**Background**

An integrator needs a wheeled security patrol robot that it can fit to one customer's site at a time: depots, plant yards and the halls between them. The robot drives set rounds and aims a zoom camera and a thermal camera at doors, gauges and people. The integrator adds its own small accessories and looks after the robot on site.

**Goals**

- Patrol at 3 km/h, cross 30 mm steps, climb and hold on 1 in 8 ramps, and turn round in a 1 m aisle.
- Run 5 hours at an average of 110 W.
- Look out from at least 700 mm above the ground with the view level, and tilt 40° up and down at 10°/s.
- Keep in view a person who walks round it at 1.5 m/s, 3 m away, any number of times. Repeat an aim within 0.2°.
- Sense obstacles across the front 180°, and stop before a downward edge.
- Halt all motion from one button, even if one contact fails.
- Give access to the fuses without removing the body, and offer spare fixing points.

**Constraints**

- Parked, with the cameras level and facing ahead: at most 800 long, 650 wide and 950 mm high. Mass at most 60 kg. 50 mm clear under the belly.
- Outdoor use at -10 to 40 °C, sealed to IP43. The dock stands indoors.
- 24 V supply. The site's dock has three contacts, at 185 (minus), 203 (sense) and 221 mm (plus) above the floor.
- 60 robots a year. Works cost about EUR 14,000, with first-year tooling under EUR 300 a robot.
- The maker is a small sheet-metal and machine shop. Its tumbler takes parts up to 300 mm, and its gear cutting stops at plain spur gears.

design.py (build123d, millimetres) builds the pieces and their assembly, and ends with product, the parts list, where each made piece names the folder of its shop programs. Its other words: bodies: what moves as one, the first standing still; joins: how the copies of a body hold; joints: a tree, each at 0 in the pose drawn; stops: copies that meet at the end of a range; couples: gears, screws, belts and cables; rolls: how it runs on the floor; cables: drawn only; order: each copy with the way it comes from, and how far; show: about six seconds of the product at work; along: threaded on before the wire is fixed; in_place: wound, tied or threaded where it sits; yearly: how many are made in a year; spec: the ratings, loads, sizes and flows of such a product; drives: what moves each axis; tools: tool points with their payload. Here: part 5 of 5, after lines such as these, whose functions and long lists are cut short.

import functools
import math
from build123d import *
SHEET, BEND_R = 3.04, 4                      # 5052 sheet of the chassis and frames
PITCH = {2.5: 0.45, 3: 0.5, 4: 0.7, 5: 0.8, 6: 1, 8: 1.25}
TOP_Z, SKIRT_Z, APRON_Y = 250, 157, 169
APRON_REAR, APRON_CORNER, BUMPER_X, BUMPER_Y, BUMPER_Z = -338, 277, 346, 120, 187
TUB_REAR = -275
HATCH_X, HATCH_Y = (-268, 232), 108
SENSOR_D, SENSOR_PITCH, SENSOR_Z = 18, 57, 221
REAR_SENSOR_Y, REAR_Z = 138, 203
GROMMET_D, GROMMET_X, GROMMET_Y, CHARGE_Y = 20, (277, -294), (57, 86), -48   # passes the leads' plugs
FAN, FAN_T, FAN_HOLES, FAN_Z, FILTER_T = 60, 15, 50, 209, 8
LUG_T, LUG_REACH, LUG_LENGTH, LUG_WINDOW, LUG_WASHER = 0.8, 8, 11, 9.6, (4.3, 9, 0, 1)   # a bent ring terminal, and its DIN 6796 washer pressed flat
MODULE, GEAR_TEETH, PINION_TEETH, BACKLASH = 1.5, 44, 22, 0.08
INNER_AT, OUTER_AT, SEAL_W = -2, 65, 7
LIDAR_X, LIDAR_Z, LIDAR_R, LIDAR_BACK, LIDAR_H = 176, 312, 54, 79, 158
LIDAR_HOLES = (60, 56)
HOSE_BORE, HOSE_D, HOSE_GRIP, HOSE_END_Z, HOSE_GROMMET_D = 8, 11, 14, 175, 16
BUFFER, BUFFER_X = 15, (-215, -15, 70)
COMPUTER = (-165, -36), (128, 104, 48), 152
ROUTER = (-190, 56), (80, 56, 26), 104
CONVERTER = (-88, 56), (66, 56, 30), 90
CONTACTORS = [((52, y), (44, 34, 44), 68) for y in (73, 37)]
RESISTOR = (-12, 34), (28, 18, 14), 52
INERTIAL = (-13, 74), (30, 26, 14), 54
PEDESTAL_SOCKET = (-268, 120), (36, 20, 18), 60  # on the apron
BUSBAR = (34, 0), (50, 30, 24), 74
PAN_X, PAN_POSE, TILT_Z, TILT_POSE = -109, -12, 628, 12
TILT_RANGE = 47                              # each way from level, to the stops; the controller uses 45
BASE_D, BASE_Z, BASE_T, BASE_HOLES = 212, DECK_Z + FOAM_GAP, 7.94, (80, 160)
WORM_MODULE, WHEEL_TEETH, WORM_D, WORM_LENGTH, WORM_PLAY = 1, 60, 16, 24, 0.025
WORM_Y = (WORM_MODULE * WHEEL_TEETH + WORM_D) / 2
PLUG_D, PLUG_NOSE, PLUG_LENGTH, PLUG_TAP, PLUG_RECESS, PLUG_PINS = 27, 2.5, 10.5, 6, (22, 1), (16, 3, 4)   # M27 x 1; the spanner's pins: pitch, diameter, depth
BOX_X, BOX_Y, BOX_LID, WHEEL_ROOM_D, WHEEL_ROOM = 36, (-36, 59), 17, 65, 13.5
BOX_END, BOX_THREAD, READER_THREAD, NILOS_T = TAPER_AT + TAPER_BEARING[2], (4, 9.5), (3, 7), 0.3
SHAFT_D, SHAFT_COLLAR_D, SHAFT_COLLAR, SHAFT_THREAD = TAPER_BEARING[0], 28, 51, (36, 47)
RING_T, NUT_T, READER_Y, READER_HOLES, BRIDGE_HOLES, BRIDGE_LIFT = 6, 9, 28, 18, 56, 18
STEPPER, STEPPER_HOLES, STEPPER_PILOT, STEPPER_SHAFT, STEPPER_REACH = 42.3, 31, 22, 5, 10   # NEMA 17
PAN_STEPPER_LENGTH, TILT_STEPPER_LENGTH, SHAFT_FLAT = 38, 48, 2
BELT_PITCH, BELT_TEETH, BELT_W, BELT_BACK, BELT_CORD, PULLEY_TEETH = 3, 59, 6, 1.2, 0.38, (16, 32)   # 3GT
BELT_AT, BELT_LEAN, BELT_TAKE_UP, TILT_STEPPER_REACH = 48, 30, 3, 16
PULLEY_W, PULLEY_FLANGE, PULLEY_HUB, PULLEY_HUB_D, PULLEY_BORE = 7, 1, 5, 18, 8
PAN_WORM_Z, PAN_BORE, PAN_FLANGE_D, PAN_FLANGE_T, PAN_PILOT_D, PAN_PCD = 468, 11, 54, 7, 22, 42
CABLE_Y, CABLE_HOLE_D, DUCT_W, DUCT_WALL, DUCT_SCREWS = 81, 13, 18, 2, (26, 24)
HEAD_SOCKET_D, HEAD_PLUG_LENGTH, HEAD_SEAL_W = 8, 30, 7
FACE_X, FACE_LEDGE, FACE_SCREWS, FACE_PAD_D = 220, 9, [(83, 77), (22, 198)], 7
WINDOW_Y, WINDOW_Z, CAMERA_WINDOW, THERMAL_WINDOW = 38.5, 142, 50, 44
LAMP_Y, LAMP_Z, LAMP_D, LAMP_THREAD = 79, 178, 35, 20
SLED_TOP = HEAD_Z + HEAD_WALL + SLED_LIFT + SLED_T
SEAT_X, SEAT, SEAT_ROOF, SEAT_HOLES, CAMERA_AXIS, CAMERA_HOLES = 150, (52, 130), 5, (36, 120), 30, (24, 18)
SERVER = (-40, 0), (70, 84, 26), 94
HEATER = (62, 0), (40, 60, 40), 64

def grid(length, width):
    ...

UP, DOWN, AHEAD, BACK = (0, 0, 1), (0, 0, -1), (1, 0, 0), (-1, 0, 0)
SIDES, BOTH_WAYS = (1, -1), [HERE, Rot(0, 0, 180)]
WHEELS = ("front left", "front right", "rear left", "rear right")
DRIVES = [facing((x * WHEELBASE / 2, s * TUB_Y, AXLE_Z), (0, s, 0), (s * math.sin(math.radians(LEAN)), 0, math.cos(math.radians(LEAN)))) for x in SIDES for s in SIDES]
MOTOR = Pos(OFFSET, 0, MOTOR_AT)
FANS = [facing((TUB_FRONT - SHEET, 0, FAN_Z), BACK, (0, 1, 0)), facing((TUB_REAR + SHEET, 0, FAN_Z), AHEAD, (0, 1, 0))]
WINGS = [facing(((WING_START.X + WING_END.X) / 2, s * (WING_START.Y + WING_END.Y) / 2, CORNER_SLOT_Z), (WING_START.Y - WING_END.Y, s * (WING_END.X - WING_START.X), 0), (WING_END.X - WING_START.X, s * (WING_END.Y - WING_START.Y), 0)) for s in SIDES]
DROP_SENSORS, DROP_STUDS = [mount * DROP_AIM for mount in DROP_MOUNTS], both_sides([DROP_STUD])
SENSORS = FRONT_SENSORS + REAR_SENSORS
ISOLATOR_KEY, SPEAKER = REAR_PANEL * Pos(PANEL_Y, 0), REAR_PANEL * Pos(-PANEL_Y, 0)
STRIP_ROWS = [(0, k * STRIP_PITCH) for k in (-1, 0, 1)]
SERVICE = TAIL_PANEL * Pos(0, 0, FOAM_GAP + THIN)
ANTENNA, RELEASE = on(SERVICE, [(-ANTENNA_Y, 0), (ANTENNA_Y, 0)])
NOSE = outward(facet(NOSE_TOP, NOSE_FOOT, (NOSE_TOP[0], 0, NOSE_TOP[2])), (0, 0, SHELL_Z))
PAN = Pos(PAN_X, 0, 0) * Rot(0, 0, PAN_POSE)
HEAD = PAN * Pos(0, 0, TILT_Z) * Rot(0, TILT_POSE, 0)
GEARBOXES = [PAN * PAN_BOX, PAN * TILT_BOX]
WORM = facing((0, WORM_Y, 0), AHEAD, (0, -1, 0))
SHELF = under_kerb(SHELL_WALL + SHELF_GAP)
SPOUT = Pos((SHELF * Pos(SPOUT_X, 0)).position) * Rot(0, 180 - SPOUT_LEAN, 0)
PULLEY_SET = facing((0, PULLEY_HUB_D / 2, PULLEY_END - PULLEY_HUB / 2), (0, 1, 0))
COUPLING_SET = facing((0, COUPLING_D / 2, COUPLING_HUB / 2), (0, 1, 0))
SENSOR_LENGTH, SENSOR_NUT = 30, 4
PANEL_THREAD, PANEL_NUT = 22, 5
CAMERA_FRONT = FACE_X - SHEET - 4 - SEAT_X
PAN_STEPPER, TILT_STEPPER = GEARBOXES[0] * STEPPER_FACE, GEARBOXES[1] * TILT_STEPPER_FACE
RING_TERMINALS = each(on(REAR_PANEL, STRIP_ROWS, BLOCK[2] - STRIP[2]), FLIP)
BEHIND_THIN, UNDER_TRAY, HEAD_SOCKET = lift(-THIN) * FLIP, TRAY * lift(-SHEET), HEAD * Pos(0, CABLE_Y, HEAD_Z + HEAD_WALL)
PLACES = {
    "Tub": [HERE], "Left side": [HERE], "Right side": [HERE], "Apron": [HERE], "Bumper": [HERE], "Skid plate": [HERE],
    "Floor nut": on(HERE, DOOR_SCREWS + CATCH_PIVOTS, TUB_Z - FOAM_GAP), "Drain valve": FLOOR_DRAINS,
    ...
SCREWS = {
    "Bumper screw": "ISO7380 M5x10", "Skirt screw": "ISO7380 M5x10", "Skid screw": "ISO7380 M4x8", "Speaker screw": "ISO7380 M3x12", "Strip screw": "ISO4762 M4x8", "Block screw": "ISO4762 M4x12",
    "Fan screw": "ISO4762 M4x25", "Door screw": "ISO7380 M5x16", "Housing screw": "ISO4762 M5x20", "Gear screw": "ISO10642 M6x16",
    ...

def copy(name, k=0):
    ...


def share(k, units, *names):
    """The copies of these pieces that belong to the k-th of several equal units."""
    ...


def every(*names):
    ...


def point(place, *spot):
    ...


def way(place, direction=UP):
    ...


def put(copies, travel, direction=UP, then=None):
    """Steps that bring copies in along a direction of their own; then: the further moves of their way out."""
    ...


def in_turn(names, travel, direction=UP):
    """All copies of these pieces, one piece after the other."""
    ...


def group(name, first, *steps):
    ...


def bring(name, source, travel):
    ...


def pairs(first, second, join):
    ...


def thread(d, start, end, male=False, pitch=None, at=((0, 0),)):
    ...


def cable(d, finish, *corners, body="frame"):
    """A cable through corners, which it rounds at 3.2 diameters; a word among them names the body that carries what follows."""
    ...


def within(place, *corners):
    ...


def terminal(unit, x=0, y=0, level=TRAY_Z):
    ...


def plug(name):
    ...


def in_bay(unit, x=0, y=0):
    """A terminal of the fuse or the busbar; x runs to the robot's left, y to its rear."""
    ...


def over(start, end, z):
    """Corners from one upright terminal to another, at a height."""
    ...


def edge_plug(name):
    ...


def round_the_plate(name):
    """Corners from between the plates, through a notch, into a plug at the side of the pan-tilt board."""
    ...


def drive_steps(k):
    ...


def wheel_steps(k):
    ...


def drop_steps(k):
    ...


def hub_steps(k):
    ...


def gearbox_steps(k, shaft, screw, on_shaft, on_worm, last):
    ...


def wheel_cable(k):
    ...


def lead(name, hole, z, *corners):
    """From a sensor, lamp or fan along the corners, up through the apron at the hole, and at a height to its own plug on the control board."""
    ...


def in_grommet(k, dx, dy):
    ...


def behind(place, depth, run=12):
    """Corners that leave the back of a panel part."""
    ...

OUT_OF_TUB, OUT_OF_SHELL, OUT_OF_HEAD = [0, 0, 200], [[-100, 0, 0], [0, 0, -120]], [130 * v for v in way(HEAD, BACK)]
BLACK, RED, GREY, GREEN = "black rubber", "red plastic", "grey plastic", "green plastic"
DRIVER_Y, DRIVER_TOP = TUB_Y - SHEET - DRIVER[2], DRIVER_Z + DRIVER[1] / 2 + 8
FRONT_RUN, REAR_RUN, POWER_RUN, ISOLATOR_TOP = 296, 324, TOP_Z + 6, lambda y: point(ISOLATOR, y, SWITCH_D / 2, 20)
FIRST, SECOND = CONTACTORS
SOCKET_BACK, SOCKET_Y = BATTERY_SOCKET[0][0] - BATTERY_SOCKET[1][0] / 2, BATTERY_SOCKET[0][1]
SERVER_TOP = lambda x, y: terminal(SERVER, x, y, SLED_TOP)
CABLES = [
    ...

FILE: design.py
    *(cable(5, finish, in_bay(BUSBAR, x), (*in_bay(BUSBAR, x)[:2], 310), (-250, 34 + x, 310), (-215, 58 + x, 338), (-40, 62 + x, 338), *corners, (*end[:2], 338), end)
      for finish, x, corners, end in ((RED, 15.5, [], terminal(FIRST, -6, 4.5)), (BLACK, 21, [], (10, DRIVER_Y, DRIVER_TOP)), (BLACK, 10, [(10, 72, 338)], (20, -DRIVER_Y, DRIVER_TOP)))),
    cable(5, RED, *over(terminal(FIRST, 14), terminal(SECOND, 14), 330)),
    cable(5, RED, *over(terminal(SECOND, 3, 4), (22, DRIVER_Y, DRIVER_TOP), 348)),
    cable(5, RED, *over(terminal(SECOND, 3, -4), (30, -DRIVER_Y, DRIVER_TOP), 348)),
    *(cable(2.5, RED, *over(terminal(RESISTOR, 10, s * 3), terminal(SECOND, -6, s * 3), 321)) for s in SIDES),
    *(wheel_cable(k) for k in range(4)),
    *(cable(3.5, finish, point(lug, LUG_REACH, 0, LUG_LENGTH), (APRON_REAR + 16, -LUG_REACH, REAR_Z + y), (TUB_REAR - 18, CHARGE_Y, REAR_Z + y / 5), (-170, CHARGE_Y, REAR_Z + y / 5),
            (-110, SOCKET_Y, TOP_Z - 6 + y / 5), (SOCKET_BACK, SOCKET_Y, TOP_Z - 6 + y / 5)) for (_, y), lug, finish in zip(STRIP_ROWS, RING_TERMINALS, (BLACK, GREY, RED))),
    cable(4, BLACK, in_bay(BUSBAR, -11, -8), (*in_bay(BUSBAR, -11, -8)[:2], 304), (-30, 23, 304), (*plug("supply")[:2], 304), plug("supply")),
    cable(4, BLACK, *over(in_bay(BUSBAR, -2, -8), terminal(CONVERTER, -28, -24), 314)),
    *(cable(4, GREY, *over(plug(f"contactor {k + 1}"), terminal(contactor, -17, -11), 326)) for k, contactor in enumerate(CONTACTORS)),
    cable(4, GREEN, *over(plug("left driver"), (-32, DRIVER_Y, DRIVER_TOP), 296)),
    cable(4, GREEN, *over(plug("right driver"), (-1, -DRIVER_Y - 3, DRIVER_TOP), 300)),
    cable(4, GREY, plug("computer"), (*plug("computer")[:2], 298), (COMPUTER[0][0] + COMPUTER[1][0] / 2, plug("computer")[1], 298)),
    cable(4, BLACK, *over(terminal(CONVERTER, -14, -16), terminal(COMPUTER, 40, 40), 332)),
    cable(4, BLACK, *over(terminal(CONVERTER, -24, 16), terminal(ROUTER, 30, 16), 314)),
    cable(4, GREEN, *over(terminal(ROUTER, -4, -16), terminal(COMPUTER, 10, 48), 332)),
    cable(4, GREY, *over(terminal(INERTIAL, 6, -9), terminal(COMPUTER, 56, 32), 351)),
    cable(4, GREEN, (LIDAR_X - LIDAR_BACK, 14, 356), (*terminal(ROUTER, 18, 0)[:2], 356), terminal(ROUTER, 18, 0)),
    cable(4, BLACK, (LIDAR_X - LIDAR_BACK, 4, 331), (*terminal(CONVERTER, 10, -18)[:2], 331), terminal(CONVERTER, 10, -18)),
    cable(3, BLACK, *behind(ANTENNA, 12), (*terminal(ROUTER, -14, 0)[:2], 348), terminal(ROUTER, -14, 0)),
    cable(4, RED, *behind(SERVICE, 40, 10), (COMPUTER[0][0], plug("stop")[1], REAR_RUN + 6), (*plug("stop")[:2], REAR_RUN + 6), plug("stop")),
    cable(4, RED, *behind(RELEASE, 12, 38), (COMPUTER[0][0], plug("release")[1], REAR_RUN + 6), (*plug("release")[:2], REAR_RUN + 6), plug("release")),
    *(lead(f"sonar {k + 1}", in_grommet(int(k < 2), 4, dy), FRONT_RUN, *behind(SENSORS[k], SENSOR_LENGTH)) for k, dy in enumerate((-1, 4, -4, 1))),
    *(lead(f"{side} lamp", in_grommet(k, 0, 4 * s), FRONT_RUN - 3.5, *behind(WINGS[k], SHEET + 7, 20)) for k, (side, s) in enumerate(zip(("left", "right"), SIDES))),
    *(lead(f"{WHEELS[k]} drop", in_grommet(k, -4, 3 * s), FRONT_RUN - 7, *behind(DROP_SENSORS[k], SENSOR_LENGTH, 8)) for k, s in enumerate(SIDES)),
    *(lead(f"{WHEELS[k]} drop", in_grommet(k, 4, -3 * s), REAR_RUN, *behind(DROP_SENSORS[k], SENSOR_LENGTH), (TUB_REAR - 10, 71 * s, REAR_Z + 10)) for k, s in zip((2, 3), SIDES)),
    *(lead(f"sonar {k + 1}", in_grommet(7 - k, 3.5, 3 * s), REAR_RUN + 3.5, *behind(SENSORS[k], SENSOR_LENGTH, 16)) for k, s in ((4, -1), (5, 1))),
    lead("front fan", (HATCH_X[1] - 12, -28.5), FRONT_RUN, point(FANS[0], -28.5, 0, FAN_T), (HATCH_X[1] - 12, -28.5, FAN_Z)),
    cable(3, GREY, *over(point(FANS[1], -23, FAN / 2, FAN_T / 2), plug("rear fan"), REAR_RUN)),
    cable(4, GREY, point(SPEAKER, 0, 0, -SHEET - 20), (*in_grommet(2, -3, 0), REAR_Z), (*in_grommet(2, -3, 0), REAR_RUN + 12), (*terminal(COMPUTER, -20, 48)[:2], REAR_RUN + 12), terminal(COMPUTER, -20, 48)),
    cable(6, BLACK, (PAN_X, 0, BASE_Z - 28), (PAN_X, 0, 361), (-235, 95, 361), (*PEDESTAL_SOCKET[0], 320), terminal(PEDESTAL_SOCKET, level=TOP_Z)),
    cable(4, BLACK, *over(terminal(PEDESTAL_SOCKET, 13, 4, TOP_Z), plug("pedestal"), 345)),
    cable(4, GREEN, *over(terminal(PEDESTAL_SOCKET, 12, -5, TOP_Z), terminal(ROUTER, -30, 20), 310)),
    cable(5, BLACK, *within(PAN, (0, 0, BASE_Z + 9), (0, 0, edge_plug("slip ring")[2]), (0, 56.5, edge_plug("slip ring")[2]), *round_the_plate("slip ring")), body="pan"),
    cable(4, RED, *within(PAN, (72, STEPPER / 2 - WORM_Y, PAN_WORM_Z), (72, 0, PAN_WORM_Z), (edge_plug("pan motor")[0], 0, PAN_WORM_Z + 14), edge_plug("pan motor")), body="pan"),
    cable(4, RED, point(TILT_STEPPER, 8, STEPPER / 2, 6 - TILT_STEPPER_LENGTH), *within(PAN, (6, 14, 553), (18, 56.5, edge_plug("tilt motor")[2]), *round_the_plate("tilt motor")), body="pan"),
    cable(4, GREY, *within(PAN, (0, -READER_Y, PAN_WORM_Z + BOX_END + RING_T), (0, -READER_Y, 518), (0, -56.5, 518), *round_the_plate("pan encoder")), body="pan"),
    cable(4, GREY, *within(PAN, (0, BOX_END + RING_T, TILT_Z - READER_Y), (0, 50.5, TILT_Z - READER_Y - 2), (edge_plug("tilt encoder")[0], 48, TILT_Z - READER_Y - 5), (*edge_plug("tilt encoder")[:2], TILT_Z - READER_Y - 12), edge_plug("tilt encoder")), body="pan"),
    cable(5, BLACK, *within(PAN, *round_the_plate("head")[::-1], (-26, -56.5, edge_plug("head")[2]), (-26, -52, 575)), "head",
          *within(HEAD, (0, -46, -30), (0, -46, 0), (0, CABLE_Y, 0)), point(PLACES["Head plug"][0], 0, 0, HEAD_PLUG_LENGTH), body="pan"),
    cable(5, BLACK, point(HEAD_SOCKET, 0, 0, 7), *within(HEAD, (0, CABLE_Y, SLED_TOP + 17), (-12, SERVER[1][1] / 2, SLED_TOP + 17)), body="head"),
    *(cable(4, GREEN, *within(HEAD, SERVER_TOP(24, s * 26), (*SERVER_TOP(24, s * 26)[:2], WINDOW_Z), (SEAT_X + CAMERA_FRONT - length, s * WINDOW_Y, WINDOW_Z)), body="head") for s, length in zip(SIDES, (96, 84))),
    *(cable(4, RED, *within(HEAD, SERVER_TOP(8, s * 34), (*SERVER_TOP(8, s * 34)[:2], 162), (110, s * 71, 162), (160, s * 71, 162), (180, s * LAMP_Y, LAMP_Z), (FACE_X - 24, s * LAMP_Y, LAMP_Z)), body="head") for s in SIDES),
    cable(4, RED, *within(HEAD, *over(SERVER_TOP(24, 0), terminal(HEATER, 0, 0, SLED_TOP), 134)), body="head"),
]

AL, BENT = "aluminium 6061-T6", "aluminium 5052-H32"
COAL, CREAM, BLUE, JET = "#1c1d20 paint", "#e9e8cd paint", "#1240e0 paint", "#1c1d20 anodised aluminium"
MADE = {
    "Tub": (BENT, COAL), "Apron": (BENT, COAL), "Bumper": (BENT, COAL), "Skid plate": (BENT, "aluminium"),
    "Charging block": ("PBT-GF30 V0", "black plastic"), "Charging strip": ("copper", "nickel"),
    "Battery door": (BENT, COAL), "Door gasket": ("foam", "black plastic"), "Battery tray": (BENT, "aluminium"), "Battery pad": ("foam", "dark grey plastic"), "Battery clamp": (BENT, "aluminium"),
    "Axle housing": (AL, JET), "Axle": ("steel C45", "nickel"), "Axle gear": ("steel C45", "steel"), "Gear washer": ("steel C45", "blackened steel"),
    "Gear case": (AL, "aluminium"), "Pinion": ("steel C45", "steel"), "Hub": (AL, JET), "Axle cap": (AL, "aluminium"), "Hub disc": ("ASA", "#e9e8cd plastic"),
    "Electronics tray": (BENT, "aluminium"), "Control board": ("FR4", "green plastic"), "Deck frame": (BENT, "aluminium"), "Lidar bracket": (BENT, "aluminium"),
    "Lidar guard": ("PA12", CREAM), "Shell": ("HDPE", "#1240e0 plastic"), "Shell gasket": ("foam", "black plastic"), "Nose panel": ("PA12", "#d4d7da paint"),
    "Bonnet gasket": ("foam", "black plastic"), "Lidar gasket": ("foam", "black plastic"), "Base spacer": (AL, "aluminium"),
    "Base plate": (AL, "aluminium"), "Base gasket": ("foam", "black plastic"), "Pan shaft": ("steel C45", "nickel"), "Tilt shaft": ("steel C45", "nickel"),
    "Cable tube": (AL, "aluminium"), "Tube bridge": (BENT, "aluminium"), "Worm housing": (AL, "aluminium"), "Housing lid": (AL, "aluminium"),
    "Worm": ("steel C45", "steel"), "Front plate": (AL, "aluminium"), "Rear plate": (AL, "aluminium"), "Pan tilt board": ("FR4", "green plastic"),
    "Front cover": ("PA12", COAL), "Rear cover": ("PA12", COAL), "Left arm": (AL, JET), "Right arm": (AL, JET), "Cable duct": ("PA12", COAL),
    "Head body": ("aluminium 6063-T6", CREAM), "Head gasket": ("foam", "black plastic"), "Head cover": (BENT, CREAM), "Hood": ("PA12", COAL), "Face gasket": ("foam", "black plastic"),
    "Faceplate": (BENT, COAL), "Camera bezel": (AL, "#4a4d5c paint"), "Thermal bezel": (AL, JET), "Sled": (AL, "aluminium"), "Camera seat": (AL, "aluminium"),
    "Shield spacer": ("PA12", "white plastic"), "Sunshield": (BENT, CREAM),
    "Drop bracket": (BENT, COAL), "Air duct": ("PA12", "white plastic"), "Door catch": (BENT, COAL), "Service hatch": (BENT, BLUE), "Hatch gasket": ("foam", "black plastic"),
    "Preload plug": ("steel C45", "blackened steel"), "Motor flange": (AL, "aluminium"), "Wheel spacer": ("steel C45", "blackened steel"), "Crest gasket": ("foam", "black plastic"), "Flank gasket": ("foam", "black plastic"),
    "Left side": (BENT, COAL), "Right side": (BENT, COAL), "Deck web": (BENT, "aluminium"), "Block gasket": ("foam", "black plastic"),
    "Tilt worm": ("steel C45", "steel"), "Stop bar": ("steel C45", "nickel"), "Nip guard": ("PA12", COAL),
}


def unit(name, grams, finish, material, *threads, **more):
    return {"bought": name, "grams": grams, "finish": finish, "material": material, **({"threads": [t for run in threads for t in run]} if threads else {}), **more}


def set_thread(place, depth):
    return [{"male": False, "d": 3, "pitch": PITCH[3], "from": point(place, 0, 0, 0), "to": point(place, 0, 0, -depth)}]


GEARMOTOR = "brushless gear motor 24 V 100 W 3000 rpm, 20:1, with spring brake and encoder"
TYRE_ON_RIM, TAPER = "pneumatic wheel 10 x 3.50-6, block tread, on its rim", "tapered roller bearing 32004"
PAN_MOTOR, TILT_MOTOR = (f"stepper motor NEMA 17, 1.8 deg, {rating}, shaft 5 x {reach}" for rating, reach in (("0.4 N m, 1.2 A", STEPPER_REACH), ("0.63 N m, 2 A", TILT_STEPPER_REACH)))
STEPPER_THREADS, PANEL_NUT_M12 = thread(3, 0, -5, at=grid(STEPPER_HOLES, STEPPER_HOLES)), unit("panel nut M12 x 1", 4, "nickel", "brass", thread(12, 0, 4, pitch=1))
ENCODER, CAPSULE = "magnetic ring encoder 5 V, 14 bit, bore 20", "slip ring capsule 22 mm, 12 ways, 2 A each"
RIVET_NUT = unit("rivet nut M5, flat head, closed end", 4, "zinc steel", "steel", thread(5, 5, 15))
BOUGHT = {
    **{name: {"bought": size, "finish": "blackened steel" if name in ("Face screw", "Cover screw", "Bumper screw", "Skirt screw", "Arm screw", "Foot screw", "Duct screw", "Neck screw") else "stainless steel"} for name, size in SCREWS.items()},
    **{name: {"bought": size} for name, size in {
        "Skid nut": "CLINCH M4", "Apron nut": "CLINCH M4", "Lug nut": "CLINCH M4", "Nip nut": "CLINCH M4", "Ledge nut": "CLINCH M5", "Bumper nut": "CLINCH M5", "Skirt nut": "CLINCH M5", "Foot nut": "CLINCH M5", "Deck nut": "CLINCH M6",
        "Driver stud": "STUD M4x12", "Drop stud": "STUD M4x12", "Clamp stud": "STUD M5x15", "Wheel stud": "STUD M8x25",   # their flush, ribbed heads are left out
        "Speaker nut": "ISO10511 M3", "Driver nut": "ISO10511 M4", "Drop nut": "ISO10511 M4", "Clamp nut": "ISO7040 M5", "Wheel nut": "ISO7040 M8", "Seal washer": "NYLON M4", "Bezel washer": "NYLON M2.5",
        "Neck insert": "INSERT M3x4", "Guard insert": "INSERT M4x8", "Nose insert": "INSERT M3x4", "Face insert": "INSERT M3x6", "Flange O-ring": "ORING 75x2", "Camera O-ring": "ORING 51x1.5", "Thermal O-ring": "ORING 45x1.5",
        "Inboard cup": "BEARING 6004", "Inboard race": "BEARING 6004", "Outboard cup": "BEARING 6005", "Outboard race": "BEARING 6005", "Worm cup": "BEARING 6000", "Worm race": "BEARING 6000"}.items()},
    "Sensor": unit("ultrasonic sensor M18 x 1, 5 V 0.1 W, IP67, with plug-in lead", 22, "#d8dadc paint", "brass", thread(SENSOR_D, 6.5, 4 - SENSOR_LENGTH, True, 1)),
    "Drop sensor": unit("optical distance sensor M18 x 1, range 800, open collector that conducts while it sees ground, 5 V 0.1 W, IP67, with plug-in lead", 22, "#d8dadc paint", "brass", thread(SENSOR_D, 6.5, 4 - SENSOR_LENGTH, True, 1)),
    "Sensor nut": unit("sensor nut M18 x 1", 9, "#b4b8b4 paint", "brass", thread(SENSOR_D, 0, SENSOR_NUT, pitch=1)),
    "Corner lamp": unit("LED marker bar 24 V 1 W, smoked lens, self-adhesive", 10, "#08080a plastic", "PC"),
    "Grommet": unit("rubber grommet 20 x 15", 2, BLACK, "rubber EPDM"), "Hose grommet": unit("rubber grommet 16 x 11", 1, BLACK, "rubber EPDM"),
    "Drain hose": unit("rubber hose 8 x 11", 10, BLACK, "rubber EPDM"), "Hose clip": unit("ear clip 11 x 5", 1, "stainless steel", "stainless steel 304"),
    "Drain valve": unit("snap-in duckbill drain valve for an 8 mm hole", 0.4, BLACK, "rubber EPDM"),
    "Isolator": unit("isolator switch 50 A 32 V, rear mounting, sealed 22 mm neck, for a 6 mm square shaft", 70, "black plastic", "PA6 V0", thread(PANEL_THREAD, 0, -14, True, 1)),
    "Isolator key": unit("key actuator 22 mm, IP65, with a 6 mm square extension shaft", 40, "red plastic", "PA6", thread(PANEL_THREAD, 0, -14, True, 1)),
    "Ring terminal": unit("tinned crimp ring terminal M4, 2.5 mm2, bent 90 deg", 1, "nickel", "copper"),
    "Terminal washer": unit("conical spring washer DIN 6796 4, 1.3 high when free", 0.4, "stainless steel", "stainless spring steel 301"),
    "Lead grommet": unit("rubber grommet 8.5 x 3.5", 0.5, BLACK, "rubber EPDM"),
    "Isolator nut": unit("panel nut M22 x 1", 3, "black plastic", "PA6", thread(PANEL_THREAD, 0, PANEL_NUT, pitch=1)),
    "Stop button": unit("emergency stop button 22 mm, latching, two positive-opening normally closed contacts, 24 V 3 A", 50, "red plastic", "PA6", thread(PANEL_THREAD, 0, -14, True, 1)),
    "Button nut": unit("panel nut M22 x 1", 3, "black plastic", "PA6", thread(PANEL_THREAD, 0, PANEL_NUT, pitch=1)),
    "Antenna": unit("puck antenna 2.4 and 5 GHz, M12 stud", 45, "black plastic", "ASA", thread(12, 0, -12, True, 1)),
    "Antenna nut": PANEL_NUT_M12, "Release nut": PANEL_NUT_M12,
    "Release socket": unit("panel socket M12 x 1, two poles, 4 A, with sealing cap", 14, "black plastic", "PA6", thread(12, 0, -12, True, 1)),
    "Battery socket": unit("floating blind-mate socket, two poles of 60 A and three of 15 A", 45, "black plastic", "PA6 V0"),
    "Pedestal socket": unit("latching socket in a lugged case, 12 ways, 3 A each, four of them screened", 25, "grey plastic", "PA6 V0"),
    "Head socket": unit("panel socket M8 x 1, 8 ways, 1.5 A each, IP67, with lead", 6, "nickel", "brass", thread(HEAD_SOCKET_D, 0, -12, True, 1)),
    "Socket nut": unit("panel nut M8 x 1", 1, "nickel", "brass", thread(HEAD_SOCKET_D, 0, 3, pitch=1)),
    "Head plug": unit("moulded cable plug M8 x 1, 8 ways, IP67", 6, "black plastic", "PA6", thread(HEAD_SOCKET_D, 0, 5, pitch=1)),
    "Speaker": unit("weatherproof speaker 50 mm, 8 ohm 3 W", 50, "black plastic", "ABS"),
    "Fan": unit("fan 60 x 15, 24 V 2 W, 36 m3/h", 42, "black plastic", "PBT-GF30"),
    "Fan filter": unit("fan filter 60 mm, snap-off louvre with mat, brass M4 inserts", 14, "black plastic", "PC", thread(4, 0, FILTER_T, at=grid(FAN_HOLES, FAN_HOLES))),
    "Motor driver": unit("dual brushless motor driver 24 V, 2 x 10 A, CAN, with brake outputs, an enable and a release input", 320, "#30343c paint", AL),
    "Battery": unit("lithium battery pack 24 V 28 Ah with protection board, thermistor, fused charge port and blind-mate plug", 4600, "#2a62b8 plastic", "ABS"),
    "Shaft circlip": unit("circlip DIN 471 25 x 1.2", 2, "blackened steel", "spring steel", flexible=True),
    "Bore circlip": unit("circlip DIN 472 47 x 1.75", 6, "blackened steel", "spring steel", flexible=True),
    "Axle seal": unit("lip seal 30 x 47 x 7", 12, BLACK, "rubber NBR"), "Lid seal": unit("lip seal 28 x 42 x 7", 10, BLACK, "rubber NBR"),
    "Gear key": unit("parallel key DIN 6885 A 5 x 5 x 14", 3, "steel", "steel C45"), "Hub key": unit("parallel key DIN 6885 A 6 x 6 x 25", 7, "steel", "steel C45"),
    "Arm key": unit("parallel key DIN 6885-3 A 5 x 3 x 10", 1, "stainless steel", "stainless steel 304"),
    "Worm wheel": unit("throated worm wheel, module 1, 60 teeth, right hand, for a 16 mm worm, plain bore 20 H7", 220, "bronze", "phosphor bronze"),
    "Tolerance ring": unit("tolerance ring 20 x 12, torque limiting, slips at 20 N m", 2, "stainless steel", "stainless spring steel 301", flexible=True),
    **{name: unit(f"timing pulley 3GT, {teeth} teeth, for a {BELT_W} mm belt, bore {bore}", grams, "aluminium", AL, set_thread(PULLEY_SET, (PULLEY_HUB_D - bore) / 2))
       for name, teeth, bore, grams in zip(("Motor pulley", "Worm pulley"), PULLEY_TEETH, (STEPPER_SHAFT, PULLEY_BORE), (7, 19))},
    "Belt": unit(f"timing belt 3GT, {BELT_TEETH * BELT_PITCH} x {BELT_W}, glass cord", 3, BLACK, "rubber CR"),
    "Slot washer": unit("thick washer DIN 7349 3.2 x 9 x 1", 0.4, "stainless steel", "stainless steel 304"),
    "Stop bush": unit("stainless spacer 5.3 x 10 x 12", 5, "blackened steel", "stainless steel 304"),
    "Wheel shim": unit("ground spacer ring 20 x 25 x 3", 4, "steel", "steel"), "Nilos ring": unit("Nilos sealing ring 32004 XAV", 3, "zinc steel", "steel"),
    "Neck seal": unit("lip seal 18 x 26 x 4", 2, BLACK, "rubber NBR"),
    "Coupling hub": unit("Oldham coupling hub 15 mm, bore 5, 1.6 N m", 3, "aluminium", AL, set_thread(COUPLING_SET, 5)),
    "Coupling disc": unit("Oldham coupling disc 15 mm", 1, "black plastic", "acetal (POM)"),
    "Gearmotor": unit(GEARMOTOR, 1500, "#24262a paint", "steel"), "Gearmotor output": unit(GEARMOTOR, 60, "steel", "steel"),
    "Tyre": unit(TYRE_ON_RIM, 850, "#262624 rubber", "rubber NR"), "Rim": unit(TYRE_ON_RIM, 340, COAL, AL),
    "Buffer": unit("rubber buffer 15 x 15, M4 stud and thread", 7, BLACK, "rubber NR", thread(4, 0, -6, True), thread(4, BUFFER, BUFFER - 6)),
    "Computer": unit("fanless computer 9 to 36 V 25 W, -20 to 60 C", 750, "#3a3d44 paint", AL), "Router": unit("wireless router 12 V 5 W", 160, "#505560 paint", AL),
    "Converter": unit("DC converter 24 V to 12 V 6 A", 180, "aluminium", AL), "Busbar": unit("two-pole distribution block 60 A with two 5 A and two 2 A mini blade fuses", 62, "grey plastic", "PA6 V0"),
    "Contactor": unit("single-pole DC contactor 50 A with mirror contact, coil 24 V 2 W", 130, "black plastic", "PA6 V0"),
    "Precharge resistor": unit("aluminium-housed resistor 22 ohm 25 W", 16, "aluminium", AL), "Main fuse": unit("fuse holder with 40 A MIDI fuse", 35, "black plastic", "PA6 V0"),
    "Inertial unit": unit("gyroscope, accelerometer and compass sensor, USB 5 V 0.3 W", 22, "#505560 paint", AL),
    "Board spacer": unit("nylon spacer 3.2 x 6 x 5", 0.1, "white plastic", "PA6"), "Bridge spacer": unit("aluminium spacer 3.2 x 6 x 18", 1, "aluminium", AL),
    "Port spacer": unit("aluminium spacer 4.3 x 8 x 2", 0.2, "aluminium", AL), "Sled spacer": unit("aluminium spacer 4.3 x 8 x 5", 0.5, "aluminium", AL),
    "Catch spacer": unit("aluminium spacer 5.3 x 10 x 3.2", 0.5, "aluminium", AL), "Shell bush": unit("shoulder washer for M5, neck 7 x 5, flange 15 x 2.5", 3.8, "stainless steel", "stainless steel 304"),
    "Lidar": unit("planar laser scanner, 270 deg, 12 V 8 W, IP67", 1100, "#101114 plastic", "PC", thread(5, 0, 10, at=grid(*LIDAR_HOLES))),
    "Rivet nut": RIVET_NUT, "Floor nut": RIVET_NUT, "Hatch nut": RIVET_NUT, "Nose washer": unit("penny washer 3.2 x 14 x 1", 1, "stainless steel", "stainless steel 304"),
    "Slip ring": unit(CAPSULE, 30, "black plastic", "PA6"), "Slip ring rotor": unit(CAPSULE, 5, "black plastic", "PA6"),
    "Taper cup": unit(TAPER, 32, "steel", "bearing steel 100Cr6"), "Taper cone": unit(TAPER, 65, "steel", "bearing steel 100Cr6"),
    "Encoder ring": unit(ENCODER, 30, "dark grey plastic", "steel"), "Encoder reader": unit(ENCODER, 4, "green plastic", "PA6"),
    "Lock nut": unit("lock nut KMK 4, M20 x 1, with locking insert", 30, "steel", "steel", thread(SHAFT_D, 0, NUT_T, pitch=1)),
    "Stepper": unit(PAN_MOTOR, 275, "#2c2e32 paint", "steel", STEPPER_THREADS), "Stepper rotor": unit(PAN_MOTOR, 3, "steel", "steel"),
    "Tilt stepper": unit(TILT_MOTOR, 385, "#2c2e32 paint", "steel", STEPPER_THREADS), "Tilt stepper rotor": unit(TILT_MOTOR, 3, "steel", "steel"),
    "Shaft plug": unit("push-in plug for a 9.5 mm bore", 1, BLACK, "TPE"), "Cable bush": unit("rubber cable bush 9.8 x 5 x 9", 0.6, BLACK, "rubber EPDM"),
    "Slot liner": unit("oval rubber cable bush 6.5 x 14 x 8.5", 0.2, BLACK, "rubber EPDM"),
    "Camera window": unit("coated glass window 54 x 3", 17, "smoked glass", "glass"), "Thermal window": unit("coated germanium window 48 x 3", 29, "#2f8fa8 paint", "glass"),   # "glass" for germanium
    "Lamp": unit("sealed LED lamp M20 x 1, 24 V 3 W", 28, "#e8ecf4 paint", AL, thread(LAMP_THREAD, 0, -24, True, 1)),
    "Lamp nut": unit("panel nut M20 x 1", 5, "nickel", "brass", thread(LAMP_THREAD, 0, 4, pitch=1)),
    "Zoom camera": unit("zoom block camera 30x, 12 V 4 W", 280, "#202226 paint", AL, thread(3, 0, 6, at=grid(*CAMERA_HOLES))),
    "Thermal camera": unit("thermal camera core 384 x 288 with lens, 12 V 2 W", 170, "#202226 paint", AL, thread(3, 0, 6, at=grid(*CAMERA_HOLES))),
    "Video server": unit("two-channel video server 24 V 5 W with camera, lamp and heater outputs", 130, "#505560 paint", AL),
    "Heater": unit("PTC fan heater 24 V 15 W with thermostat and thermal fuse", 80, "black plastic", "PBT-GF30 V0"),
}
SHAFT_THREADS = thread(SHAFT_D, -SHAFT_THREAD[1], -SHAFT_THREAD[0], True, 1)
THREADS = {"Pan shaft": SHAFT_THREADS, "Tilt shaft": SHAFT_THREADS, "Preload plug": thread(PLUG_D, PLUG_NOSE, PLUG_LENGTH, True, 1),
           "Worm housing": [{"male": False, "d": PLUG_D, "pitch": 1, "from": point(WORM, 0, 0, -BOX_X), "to": point(WORM, 0, 0, PLUG_TAP - BOX_X)}]}

ON_AXLE = ("Axle", "Axle gear", "Gear key", "Gear washer", "Gear screw", "Inboard race", "Outboard race", "Shaft circlip", "Hub", "Hub key", "Wheel stud", "Wheel nut", "Axle cap", "Cap screw", "Tyre", "Rim", "Hub disc", "Disc screw")
ON_SHAFT = ("Worm wheel", "Tolerance ring", "Wheel shim", "Wheel spacer", "Taper cone", "Nilos ring", "Encoder ring", "Lock nut")
ON_PEDESTAL = ("Worm housing", "Housing lid", "Lid screw", "Lid seal", "Taper cup", "Encoder reader", "Reader screw", "Worm cup", "Stepper", "Stepper screw", "Front plate", "Rear plate", "Plate screw",
               "Pan tilt board", "Front cover", "Rear cover", "Cover screw", "Cable tube", "Tube bridge", "Bridge spacer", "Bridge screw", "Slip ring rotor",
               "Tilt stepper", "Motor flange", "Preload plug", "Crest gasket", "Flank gasket", "Neck seal", "Slot washer", "Slot screw", "Belt",
               "Stop bar", "Bar screw", "Stop bush", "Stop screw", "Neck insert", "Neck screw")
ON_HEAD = list(PLACES)[list(PLACES).index("Left arm"):] + ["Tilt shaft"]
FORWARD, REARWARD = way(PAN, AHEAD), way(PAN, BACK)

product = {
    "name": "Wheeled security patrol robot",
    "yearly": 60,
    "pieces": {**{name: {"folder": name.lower().replace(" ", "_"), "material": material, "finish": finish, **({"threads": THREADS[name]} if name in THREADS else {})} for name, (material, finish) in MADE.items()}, **BOUGHT},
    "bodies": {
        "frame": every("Tub"),
        **{f"{wheel} wheel": share(k, 4, *ON_AXLE) for k, wheel in enumerate(WHEELS)},
        **{f"{wheel} pinion": share(k, 4, "Pinion", "Pinion screw", "Gearmotor output") for k, wheel in enumerate(WHEELS)},
        "pan": every(*ON_PEDESTAL) + share(1, 2, "Board spacer", "Board screw"),
        "head": every(*ON_HEAD) + share(1, 2, *ON_SHAFT),
        "pan worm": every("Worm", "Worm screw", "Coupling hub", "Coupling disc", "Stepper rotor") + share(0, 2, "Worm race"),
        "tilt worm": every("Tilt worm", "Worm pulley") + share(1, 2, "Worm race", "Pulley screw"),
        "tilt rotor": every("Tilt stepper rotor", "Motor pulley") + share(0, 2, "Pulley screw"),
    },
    # Screws without a locknut or spring washer are set in threadlocker; the gear cases, the pan shaft's flange, the base, foot and nip screws, the stop bushes, the charging strips,
    # the nose panel's bosses and the cables in their grommets in sealant; neither is drawn
    # The wheels' gear cases are half filled with EP gear grease, NLGI 1, and the worm housings and their tapered bearings are packed with worm gear grease; it is not drawn
    "joins": [
        *pairs(every("Left side", "Right side"), every("Tub"), "weld"),   # TIG, outside, unbroken from rim to rim, and tried for leaks
        *(["Apron-1", wall, "weld"] for wall in every("Tub", "Left side", "Right side")),   # TIG, all round the tub's rim
        *pairs(every("Deck web"), every("Deck frame"), "weld"),   # TIG, along the legs, the feet and the top
        *pairs(every("Floor nut"), every("Tub"), "crimp"), *pairs(every("Skid nut", "Drop stud"), every("Tub"), "press"), *pairs(every("Driver stud"), every("Left side", "Right side"), "press"),
        ["Block gasket-1", "Charging block-1", "glue"], *pairs(every("Clamp stud"), every("Battery door"), "press"),
        *pairs(every("Apron nut"), every("Apron"), "press"), *pairs(every("Lug nut"), every("Electronics tray"), "press"),
        *pairs(every("Ledge nut", "Skirt nut"), every("Apron"), "press"), *pairs(every("Bumper nut"), every("Bumper"), "press"),
        *pairs(every("Deck nut"), every("Deck frame"), "press"), *pairs(every("Wheel stud"), every("Hub"), "press"), *pairs(every("Rivet nut"), every("Shell"), "crimp"),
        *pairs(every("Nose insert"), every("Nose panel"), "press"), *pairs(every("Face insert"), every("Hood"), "press"), *pairs(every("Guard insert"), every("Lidar guard"), "press"),
        *pairs(every("Neck insert"), every("Front cover"), "press"),
        *pairs(every("Corner lamp"), every("Bumper"), "glue"), *pairs(every("Bonnet gasket", "Lidar gasket"), every("Lidar guard"), "glue"), ["Door gasket-1", "Battery door-1", "glue"],
        *pairs(every("Base spacer"), every("Deck frame"), "glue"), *pairs(every("Port spacer"), every("Head cover"), "glue"), ["Head gasket-1", "Head cover-1", "glue"], ["Head gasket-2", "Hood-1", "glue"],
        *pairs(every("Sled spacer"), every("Sled"), "glue"), *pairs(every("Foot nut", "Nip nut"), every("Head body"), "press"), *pairs(every("Crest gasket", "Flank gasket"), every("Front cover"), "glue"),
        *pairs(every("Hatch nut"), every("Shell"), "crimp"), ["Hatch gasket-1", "Service hatch-1", "glue"], ["Drain hose-1", "Lidar guard-1", "press"], ["Hose clip-1", "Drain hose-1", "crimp"],
        *pairs(every("Grommet")[:4] + every("Hose grommet", "Lead grommet"), every("Apron"), "snap"), *pairs(["Grommet-5"] + every("Drain valve"), every("Tub"), "snap"),
        *pairs(every("Inboard race"), every("Axle"), "press"), *pairs(every("Outboard race"), every("Axle"), "press"), *pairs(every("Axle seal"), every("Axle housing"), "press"),
        *pairs(every("Lid seal"), every("Housing lid"), "press"), *pairs(every("Taper cup")[::2], every("Housing lid"), "press"), *pairs(every("Taper cup")[1::2], every("Worm housing"), "press"),
        *pairs(every("Worm race"), every("Worm", "Tilt worm"), "press"), *pairs(every("Shaft plug", "Cable bush", "Slot liner"), every("Tilt shaft"), "press"),
        *pairs(every("Tolerance ring"), every("Pan shaft", "Tilt shaft"), "press"), *pairs(every("Worm wheel"), every("Tolerance ring"), "press"),
        *pairs(every("Battery pad"), every("Battery clamp"), "glue"), ["Cable tube-1", "Slip ring rotor-1", "glue"], ["Cable tube-1", "Tube bridge-1", "glue"],
    ],
    "joints": [
        *({"name": f"{wheel} wheel", "type": "hinge", "on": "frame", "moves": f"{wheel} wheel", "at": point(DRIVES[k], 0, 0, OUTER_AT), "axis": [0, 1, 0]} for k, wheel in enumerate(WHEELS)),
        *({"name": f"{wheel} pinion", "type": "hinge", "on": "frame", "moves": f"{wheel} pinion", "at": point(DRIVES[k] * MOTOR, 0, 0, 0), "axis": [0, 1, 0]} for k, wheel in enumerate(WHEELS)),
        {"name": "pan", "type": "hinge", "on": "frame", "moves": "pan", "at": [PAN_X, 0, PAN_WORM_Z], "axis": [0, 0, 1]},
        {"name": "tilt", "type": "hinge", "on": "pan", "moves": "head", "at": [PAN_X, 0, TILT_Z], "axis": way(PAN, (0, 1, 0)), "range": [-TILT_RANGE - TILT_POSE, TILT_RANGE - TILT_POSE]},
        *({"name": f"{axis} worm", "type": "hinge", "on": "pan", "moves": f"{axis} worm", "at": point(box * WORM, 0, 0, 0), "axis": way(box * WORM)} for axis, box in zip(("pan", "tilt"), GEARBOXES)),
        {"name": "tilt rotor", "type": "hinge", "on": "pan", "moves": "tilt rotor", "at": point(TILT_STEPPER, 0, 0, 0), "axis": way(TILT_STEPPER)},
    ],
    "stops": [{"joint": "tilt", "at": s * TILT_RANGE - TILT_POSE, "between": ["Left arm-1", bush]} for s, bush in zip(SIDES, ("Stop bush-1", "Stop bush-4"))],
    "couples": [
        *({"follows": f"{wheel} pinion", "drive": f"{wheel} wheel", "ratio": -GEAR_TEETH / PINION_TEETH, "between": share(k, 4, "Pinion", "Axle gear")} for k, wheel in enumerate(WHEELS)),
        {"follows": "pan worm", "drive": "pan", "ratio": WHEEL_TEETH, "between": ["Worm-1", "Worm wheel-1"]},
        {"follows": "tilt worm", "drive": "tilt", "ratio": -WHEEL_TEETH, "between": ["Tilt worm-1", "Worm wheel-2"]},
        {"follows": "tilt rotor", "drive": "tilt worm", "between": ["Motor pulley-1", "Worm pulley-1"], "belt": "Belt-1"},
    ],

    "drives": [
        # 0.32 N m x 40 x 0.85 at each wheel. The worms, 60:1, pass on 0.42 running and 0.29 at breakaway, and lock themselves.
        # The pan's stepper gives 0.2 N m at its 350 rpm and 0.36 when slow. The tilt's pulls out at 0.42 at its 240 rpm; through the 2:1 belt, at 0.95, that is
        # 13.9 N m at breakaway, twice the 6.9 of the head's weight and the seals' drag. Its peak is the least at which the tolerance ring slips
        *({"joint": f"{wheel} wheel", "by": share(k, 4, "Gearmotor", "Gearmotor output"), "rated": 10, "peak": 20, "speed": 450, "brake": True} for k, wheel in enumerate(WHEELS)),
        {"joint": "pan", "by": ["Stepper-1", "Stepper rotor-1"], "rated": 5, "peak": 9, "speed": 35},
        {"joint": "tilt", "by": ["Tilt stepper-1", "Tilt stepper rotor-1"], "rated": 13, "peak": 16, "speed": 12},
    ],
    "tools": [{"on": "Faceplate-1", "at": point(HEAD, FACE_X, 0, WINDOW_Z), "payload_kg": 0}],
    "rolls": {"along": [1, 0, 0], "wheels": [[f"{wheel} wheel", copy("Tyre", k)] for k, wheel in enumerate(WHEELS)]},
    "cables": CABLES,   # each is drawn as one sheath for all its cores, without its board plugs or the slack that lets hatch and pedestal come away
    "order": [
        {"put": ["Tub-1"]}, *in_turn(["Left side"], 20, (0, 1, 0)), *in_turn(["Right side"], 20, (0, -1, 0)), *in_turn(["Skid nut"], 8), *in_turn(["Driver stud", "Drop stud"], 14, DOWN),
        group("apron", every("Apron"), in_turn(["Ledge nut", "Apron nut", "Skirt nut"], 8)), *bring("apron", UP, 120),
        *in_turn(["Floor nut"], 20, DOWN), *in_turn(["Grommet", "Hose grommet", "Lead grommet", "Drain valve"], 14),
        *put(every("Sensor")[4:], 35), *put(every("Sensor nut")[8:12:2], 10), *put(every("Sensor nut")[9:12:2], 30), *drop_steps(0), *drop_steps(1),
        *in_turn(["Fan filter"], 10), *put(["Fan-1"], 30, DOWN, then=[OUT_OF_TUB]), *put(["Fan-2"], 30, then=[OUT_OF_TUB]), *put(every("Fan screw"), 40, then=[OUT_OF_TUB]),
        *(step for k in (0, 3, 1, 2) for step in drive_steps(k)), *put(every("Isolator"), 20, then=[OUT_OF_TUB]), *in_turn(["Air duct"], 80, (0, 1, 0)), *put(every("Air duct screw"), 56, then=[OUT_OF_TUB]),
        *put(every("Motor driver"), 30, then=[OUT_OF_TUB]), *put(every("Driver nut"), 45, then=[OUT_OF_TUB]), *in_turn(["Skid plate"], 20, AHEAD), *in_turn(["Skid screw"], 10),
        group("bumper", every("Bumper"), in_turn(["Bumper nut"], 8), in_turn(["Corner lamp"], 8, DOWN), put(every("Sensor")[:4], 35), put(every("Sensor nut")[:8:2], 10), put(every("Sensor nut")[1:8:2], 30)),
        *bring("bumper", AHEAD, 110), *in_turn(["Bumper screw", "Skirt screw"], 14),
        *put(every("Isolator nut"), 25, then=[[0, 0, -120]]), *in_turn(["Isolator key"], 70),
        *in_turn(["Speaker"], 10), *in_turn(["Speaker screw", "Speaker nut"], 14), *drop_steps(2), *drop_steps(3),
        group("charging block", every("Charging block"), in_turn(["Charging strip"], 8), in_turn(["Strip screw", "Ring terminal", "Terminal washer", "Terminal screw"], 24), in_turn(["Block gasket"], 8, DOWN)),
        *bring("charging block", BACK, 15), *in_turn(["Block screw"], 30),
        *(group(f"clamp {k}", share(k, 2, "Battery clamp"), put(share(k, 2, "Battery pad"), 10, DOWN)) for k in range(2)),
        group("battery", every("Battery door"), in_turn(["Clamp stud"], 18, DOWN), in_turn(["Door gasket", "Battery tray", "Battery"], 25), bring("clamp 0", UP, 20), bring("clamp 1", UP, 20), in_turn(["Clamp nut"], 12)),
        *in_turn(["Buffer"], 14),
        group("electronics", every("Electronics tray"), in_turn(["Lug nut"], 8), in_turn(["Computer", "Router", "Converter", "Contactor", "Precharge resistor", "Inertial unit", "Battery socket"], 20), in_turn(["Lug screw"], 10),
              put(share(0, 2, "Board spacer"), 10), in_turn(["Control board"], 10), put(share(0, 2, "Board screw"), 14)),
        {"put": ["@electronics"], "path": [[0, 0, 3], [18, 0, 0], [0, 0, 90]]}, *in_turn(["Tray screw"], 12), *in_turn(["Main fuse", "Busbar", "Pedestal socket", "Bay screw"], 20),
        group("deck frame", every("Deck frame"), in_turn(["Deck web", "Deck nut", "Base spacer"], 8)), *bring("deck frame", UP, 90),
        group("hose", every("Drain hose"), in_turn(["Hose clip"], 16)),
        group("guard", every("Lidar guard"), in_turn(["Guard insert"], 10), put(every("Lidar gasket"), 1, then=[[140 * v for v in way(SHELF, BACK)]]),
              [{"put": every("Bonnet gasket"), "from": list(UP), "travel": 140}], bring("hose", way(SPOUT), 18)),
        group("lidar", every("Lidar bracket"), in_turn(["Lidar"], 20), in_turn(["Lidar screw"], 14), bring("guard", UP, 300), in_turn(["Guard screw"], 12)),
        *bring("lidar", UP, 90), *in_turn(["Frame screw"], 14), *in_turn(["Shell gasket"], 240),
        group("nose", every("Nose panel"), in_turn(["Nose insert"], 8)),
        group("shell", every("Shell"), in_turn(["Rivet nut", "Hatch nut"], 20, DOWN), bring("nose", list(NOSE.z_dir), 20), put(every("Nose washer"), 8, then=OUT_OF_SHELL), put(every("Nose screw"), 10, then=OUT_OF_SHELL)),
        *bring("shell", UP, 240), *in_turn(["Shell bush", "Shell screw"], 20), *in_turn(["Base gasket"], 16),
        *gearbox_steps(0, "Pan shaft", "Worm", [], hub_steps(0), ["Coupling disc"]), *gearbox_steps(1, "Tilt shaft", "Tilt worm", in_turn(["Slot liner"], 12, BACK), [], []),
        group("stepper 0", every("Stepper", "Stepper rotor"), hub_steps(1), in_turn(["Motor flange"], 14)),
        group("stepper 1", every("Tilt stepper", "Tilt stepper rotor"), in_turn(["Motor pulley"], 18, DOWN), put(["Pulley screw-1"], 10)),
        group("plate 0", every("Front plate"), bring("stepper 0", FORWARD, 20), in_turn(["Stepper screw"], 20), put(share(0, 2, "Stop bar"), 10), put(share(0, 2, "Bar screw"), 20)),
        group("plate 1", every("Rear plate"), bring("stepper 1", FORWARD, 20), in_turn(["Slot washer", "Slot screw"], 14), put(share(1, 2, "Stop bar"), 10), put(share(1, 2, "Bar screw"), 20)),
        group("pedestal", every("Base plate"), bring("gearbox 0", UP, 20), in_turn(["Shaft screw"], 18), put(every("Slip ring", "Slip ring rotor"), 15, DOWN), in_turn(["Slip ring screw"], 12),
              in_turn(["Cable tube"], 110), in_turn(["Bridge spacer", "Tube bridge", "Bridge screw"], 28),
              bring("plate 0", FORWARD, 30), put(share(0, 4, "Plate screw"), 15), bring("gearbox 1", REARWARD, 40), put(share(1, 4, "Plate screw"), 15),
              bring("plate 1", REARWARD, 75), put(share(1, 2, "Plate screw"), 15), in_turn(["Preload plug"], 15),
              in_turn(["Worm pulley"], 18), put(["Pulley screw-2"], 10), [{"put": every("Belt"), "in_place": "wound"}],
              put(share(1, 2, "Board spacer"), 10), in_turn(["Pan tilt board"], 10), put(share(1, 2, "Board screw"), 14)),
        *bring("pedestal", UP, 45), *in_turn(["Base screw"], 32),   # its lead is plugged in through the service way
        group("hatch", every("Service hatch"), in_turn(["Hatch gasket"], 10, DOWN), in_turn(["Stop button", "Button nut"], 45), in_turn(["Antenna", "Antenna nut", "Release socket", "Release nut"], 16)),
        *bring("hatch", way(SERVICE), 45), *in_turn(["Hatch screw"], 20),
        *in_turn(["Neck seal", "Cable bush"], 22), *in_turn(["Arm key"], 6, AHEAD), *in_turn(["Left arm", "Right arm"], 16, (0, 1, 0)), *in_turn(["Arm screw"], 32), *in_turn(["Shaft plug"], 12),
        group("front cover", every("Front cover"), in_turn(["Neck insert", "Neck screw"], 8), [{"put": every("Crest gasket", "Flank gasket"), "from": REARWARD, "travel": 10}]),
        {"put": ["@front cover"], "path": [[95 * v for v in FORWARD], [0, 0, 300]]}, *in_turn(["Rear cover"], 105, BACK), *in_turn(["Cover screw"], 55), *in_turn(["Stop bush", "Stop screw"], 24),
        group("cameras", every("Camera seat"), in_turn(["Zoom camera", "Thermal camera"], 10), in_turn(["Camera screw"], 45)),
        group("sled", every("Sled"), bring("cameras", way(HEAD), 10), in_turn(["Seat screw"], 20), in_turn(["Video server", "Heater", "Sled spacer"], 10), in_turn(["Unit screw"], 12)),
        group("hood", every("Hood"), in_turn(["Face insert"], 20), put(["Head gasket-2"], 10, DOWN)),
        group("face", every("Faceplate"), in_turn(["Camera O-ring", "Thermal O-ring", "Camera window", "Thermal window", "Camera bezel", "Thermal bezel"], 10), in_turn(["Bezel washer", "Bezel screw"], 10), in_turn(["Lamp", "Lamp nut"], 28)),
        group("head cover", every("Head cover"), in_turn(["Port spacer"], 10), put(["Head gasket-1"], 10)),
        group("head", every("Head body"), put(every("Foot nut", "Nip nut"), 6, then=[OUT_OF_HEAD]), put(every("Head socket"), 15, then=[[-20 * v for v in way(HEAD, (0, 1, 0))], OUT_OF_HEAD]), in_turn(["Socket nut"], 12),
              bring("sled", way(HEAD, AHEAD), 240), bring("head cover", way(HEAD, BACK), 10), in_turn(["Seal washer"], 5), in_turn(["Sled screw"], 20),
              bring("hood", way(HEAD, AHEAD), 80), put(share(0, 2, "Port screw"), 20), put(share(1, 2, "Port screw"), 90),
              in_turn(["Face gasket"], 20), bring("face", way(HEAD, AHEAD), 40), in_turn(["Face screw"], 14), in_turn(["Nip guard"], 10, DOWN), in_turn(["Nip screw"], 25)),
        *bring("head", way(HEAD), 20), *(step for name in every("Foot screw") for step in put([name], 40)),
        *in_turn(["Head plug"], 10), *in_turn(["Cable duct"], 22, (0, 1, 0)), *in_turn(["Duct screw"], 12),
        *in_turn(["Shield spacer"], 10), *in_turn(["Sunshield"], 100), *in_turn(["Rear shield screw", "Front shield screw"], 28),
        *(step for k in range(4) for step in wheel_steps(k)),
        *bring("battery", DOWN, 180), *in_turn(["Door screw"], 18), *in_turn(["Catch spacer", "Door catch"], 10, DOWN), *in_turn(["Catch screw"], 22),   # last, with the robot on a stand
    ],
    "show": [
        {"move": {"roll": 600, "pan": -PAN_POSE, "tilt": -TILT_POSE}, "seconds": 1.5},
        {"move": {"pan": 80, "tilt": -50}, "seconds": 1.5},
        {"move": {"pan": -110, "tilt": 25}, "seconds": 2},
        {"move": {"roll": 1000, "pan": 0, "tilt": 0}, "seconds": 1.5},
    ],
    "spec": {"grams": 45000, "volts": 24, "watts": 110, "run_hours": 5, "ip": 43,
             "hot": {"Heater-1": 40},   # the air that it blows; the element inside its case is hotter
             "flows": [{"of": "water", "bar": 0, "in": point(SPOUT, 0, 0, 8), "out": [GROMMET_X[0], 0, HOSE_END_Z + 5], "bore": 5}],   # rain, from the lidar's shelf
             "mates": [["Hub-1", "PCD 70"], ["Motor flange-1", "NEMA 17"]]},
}
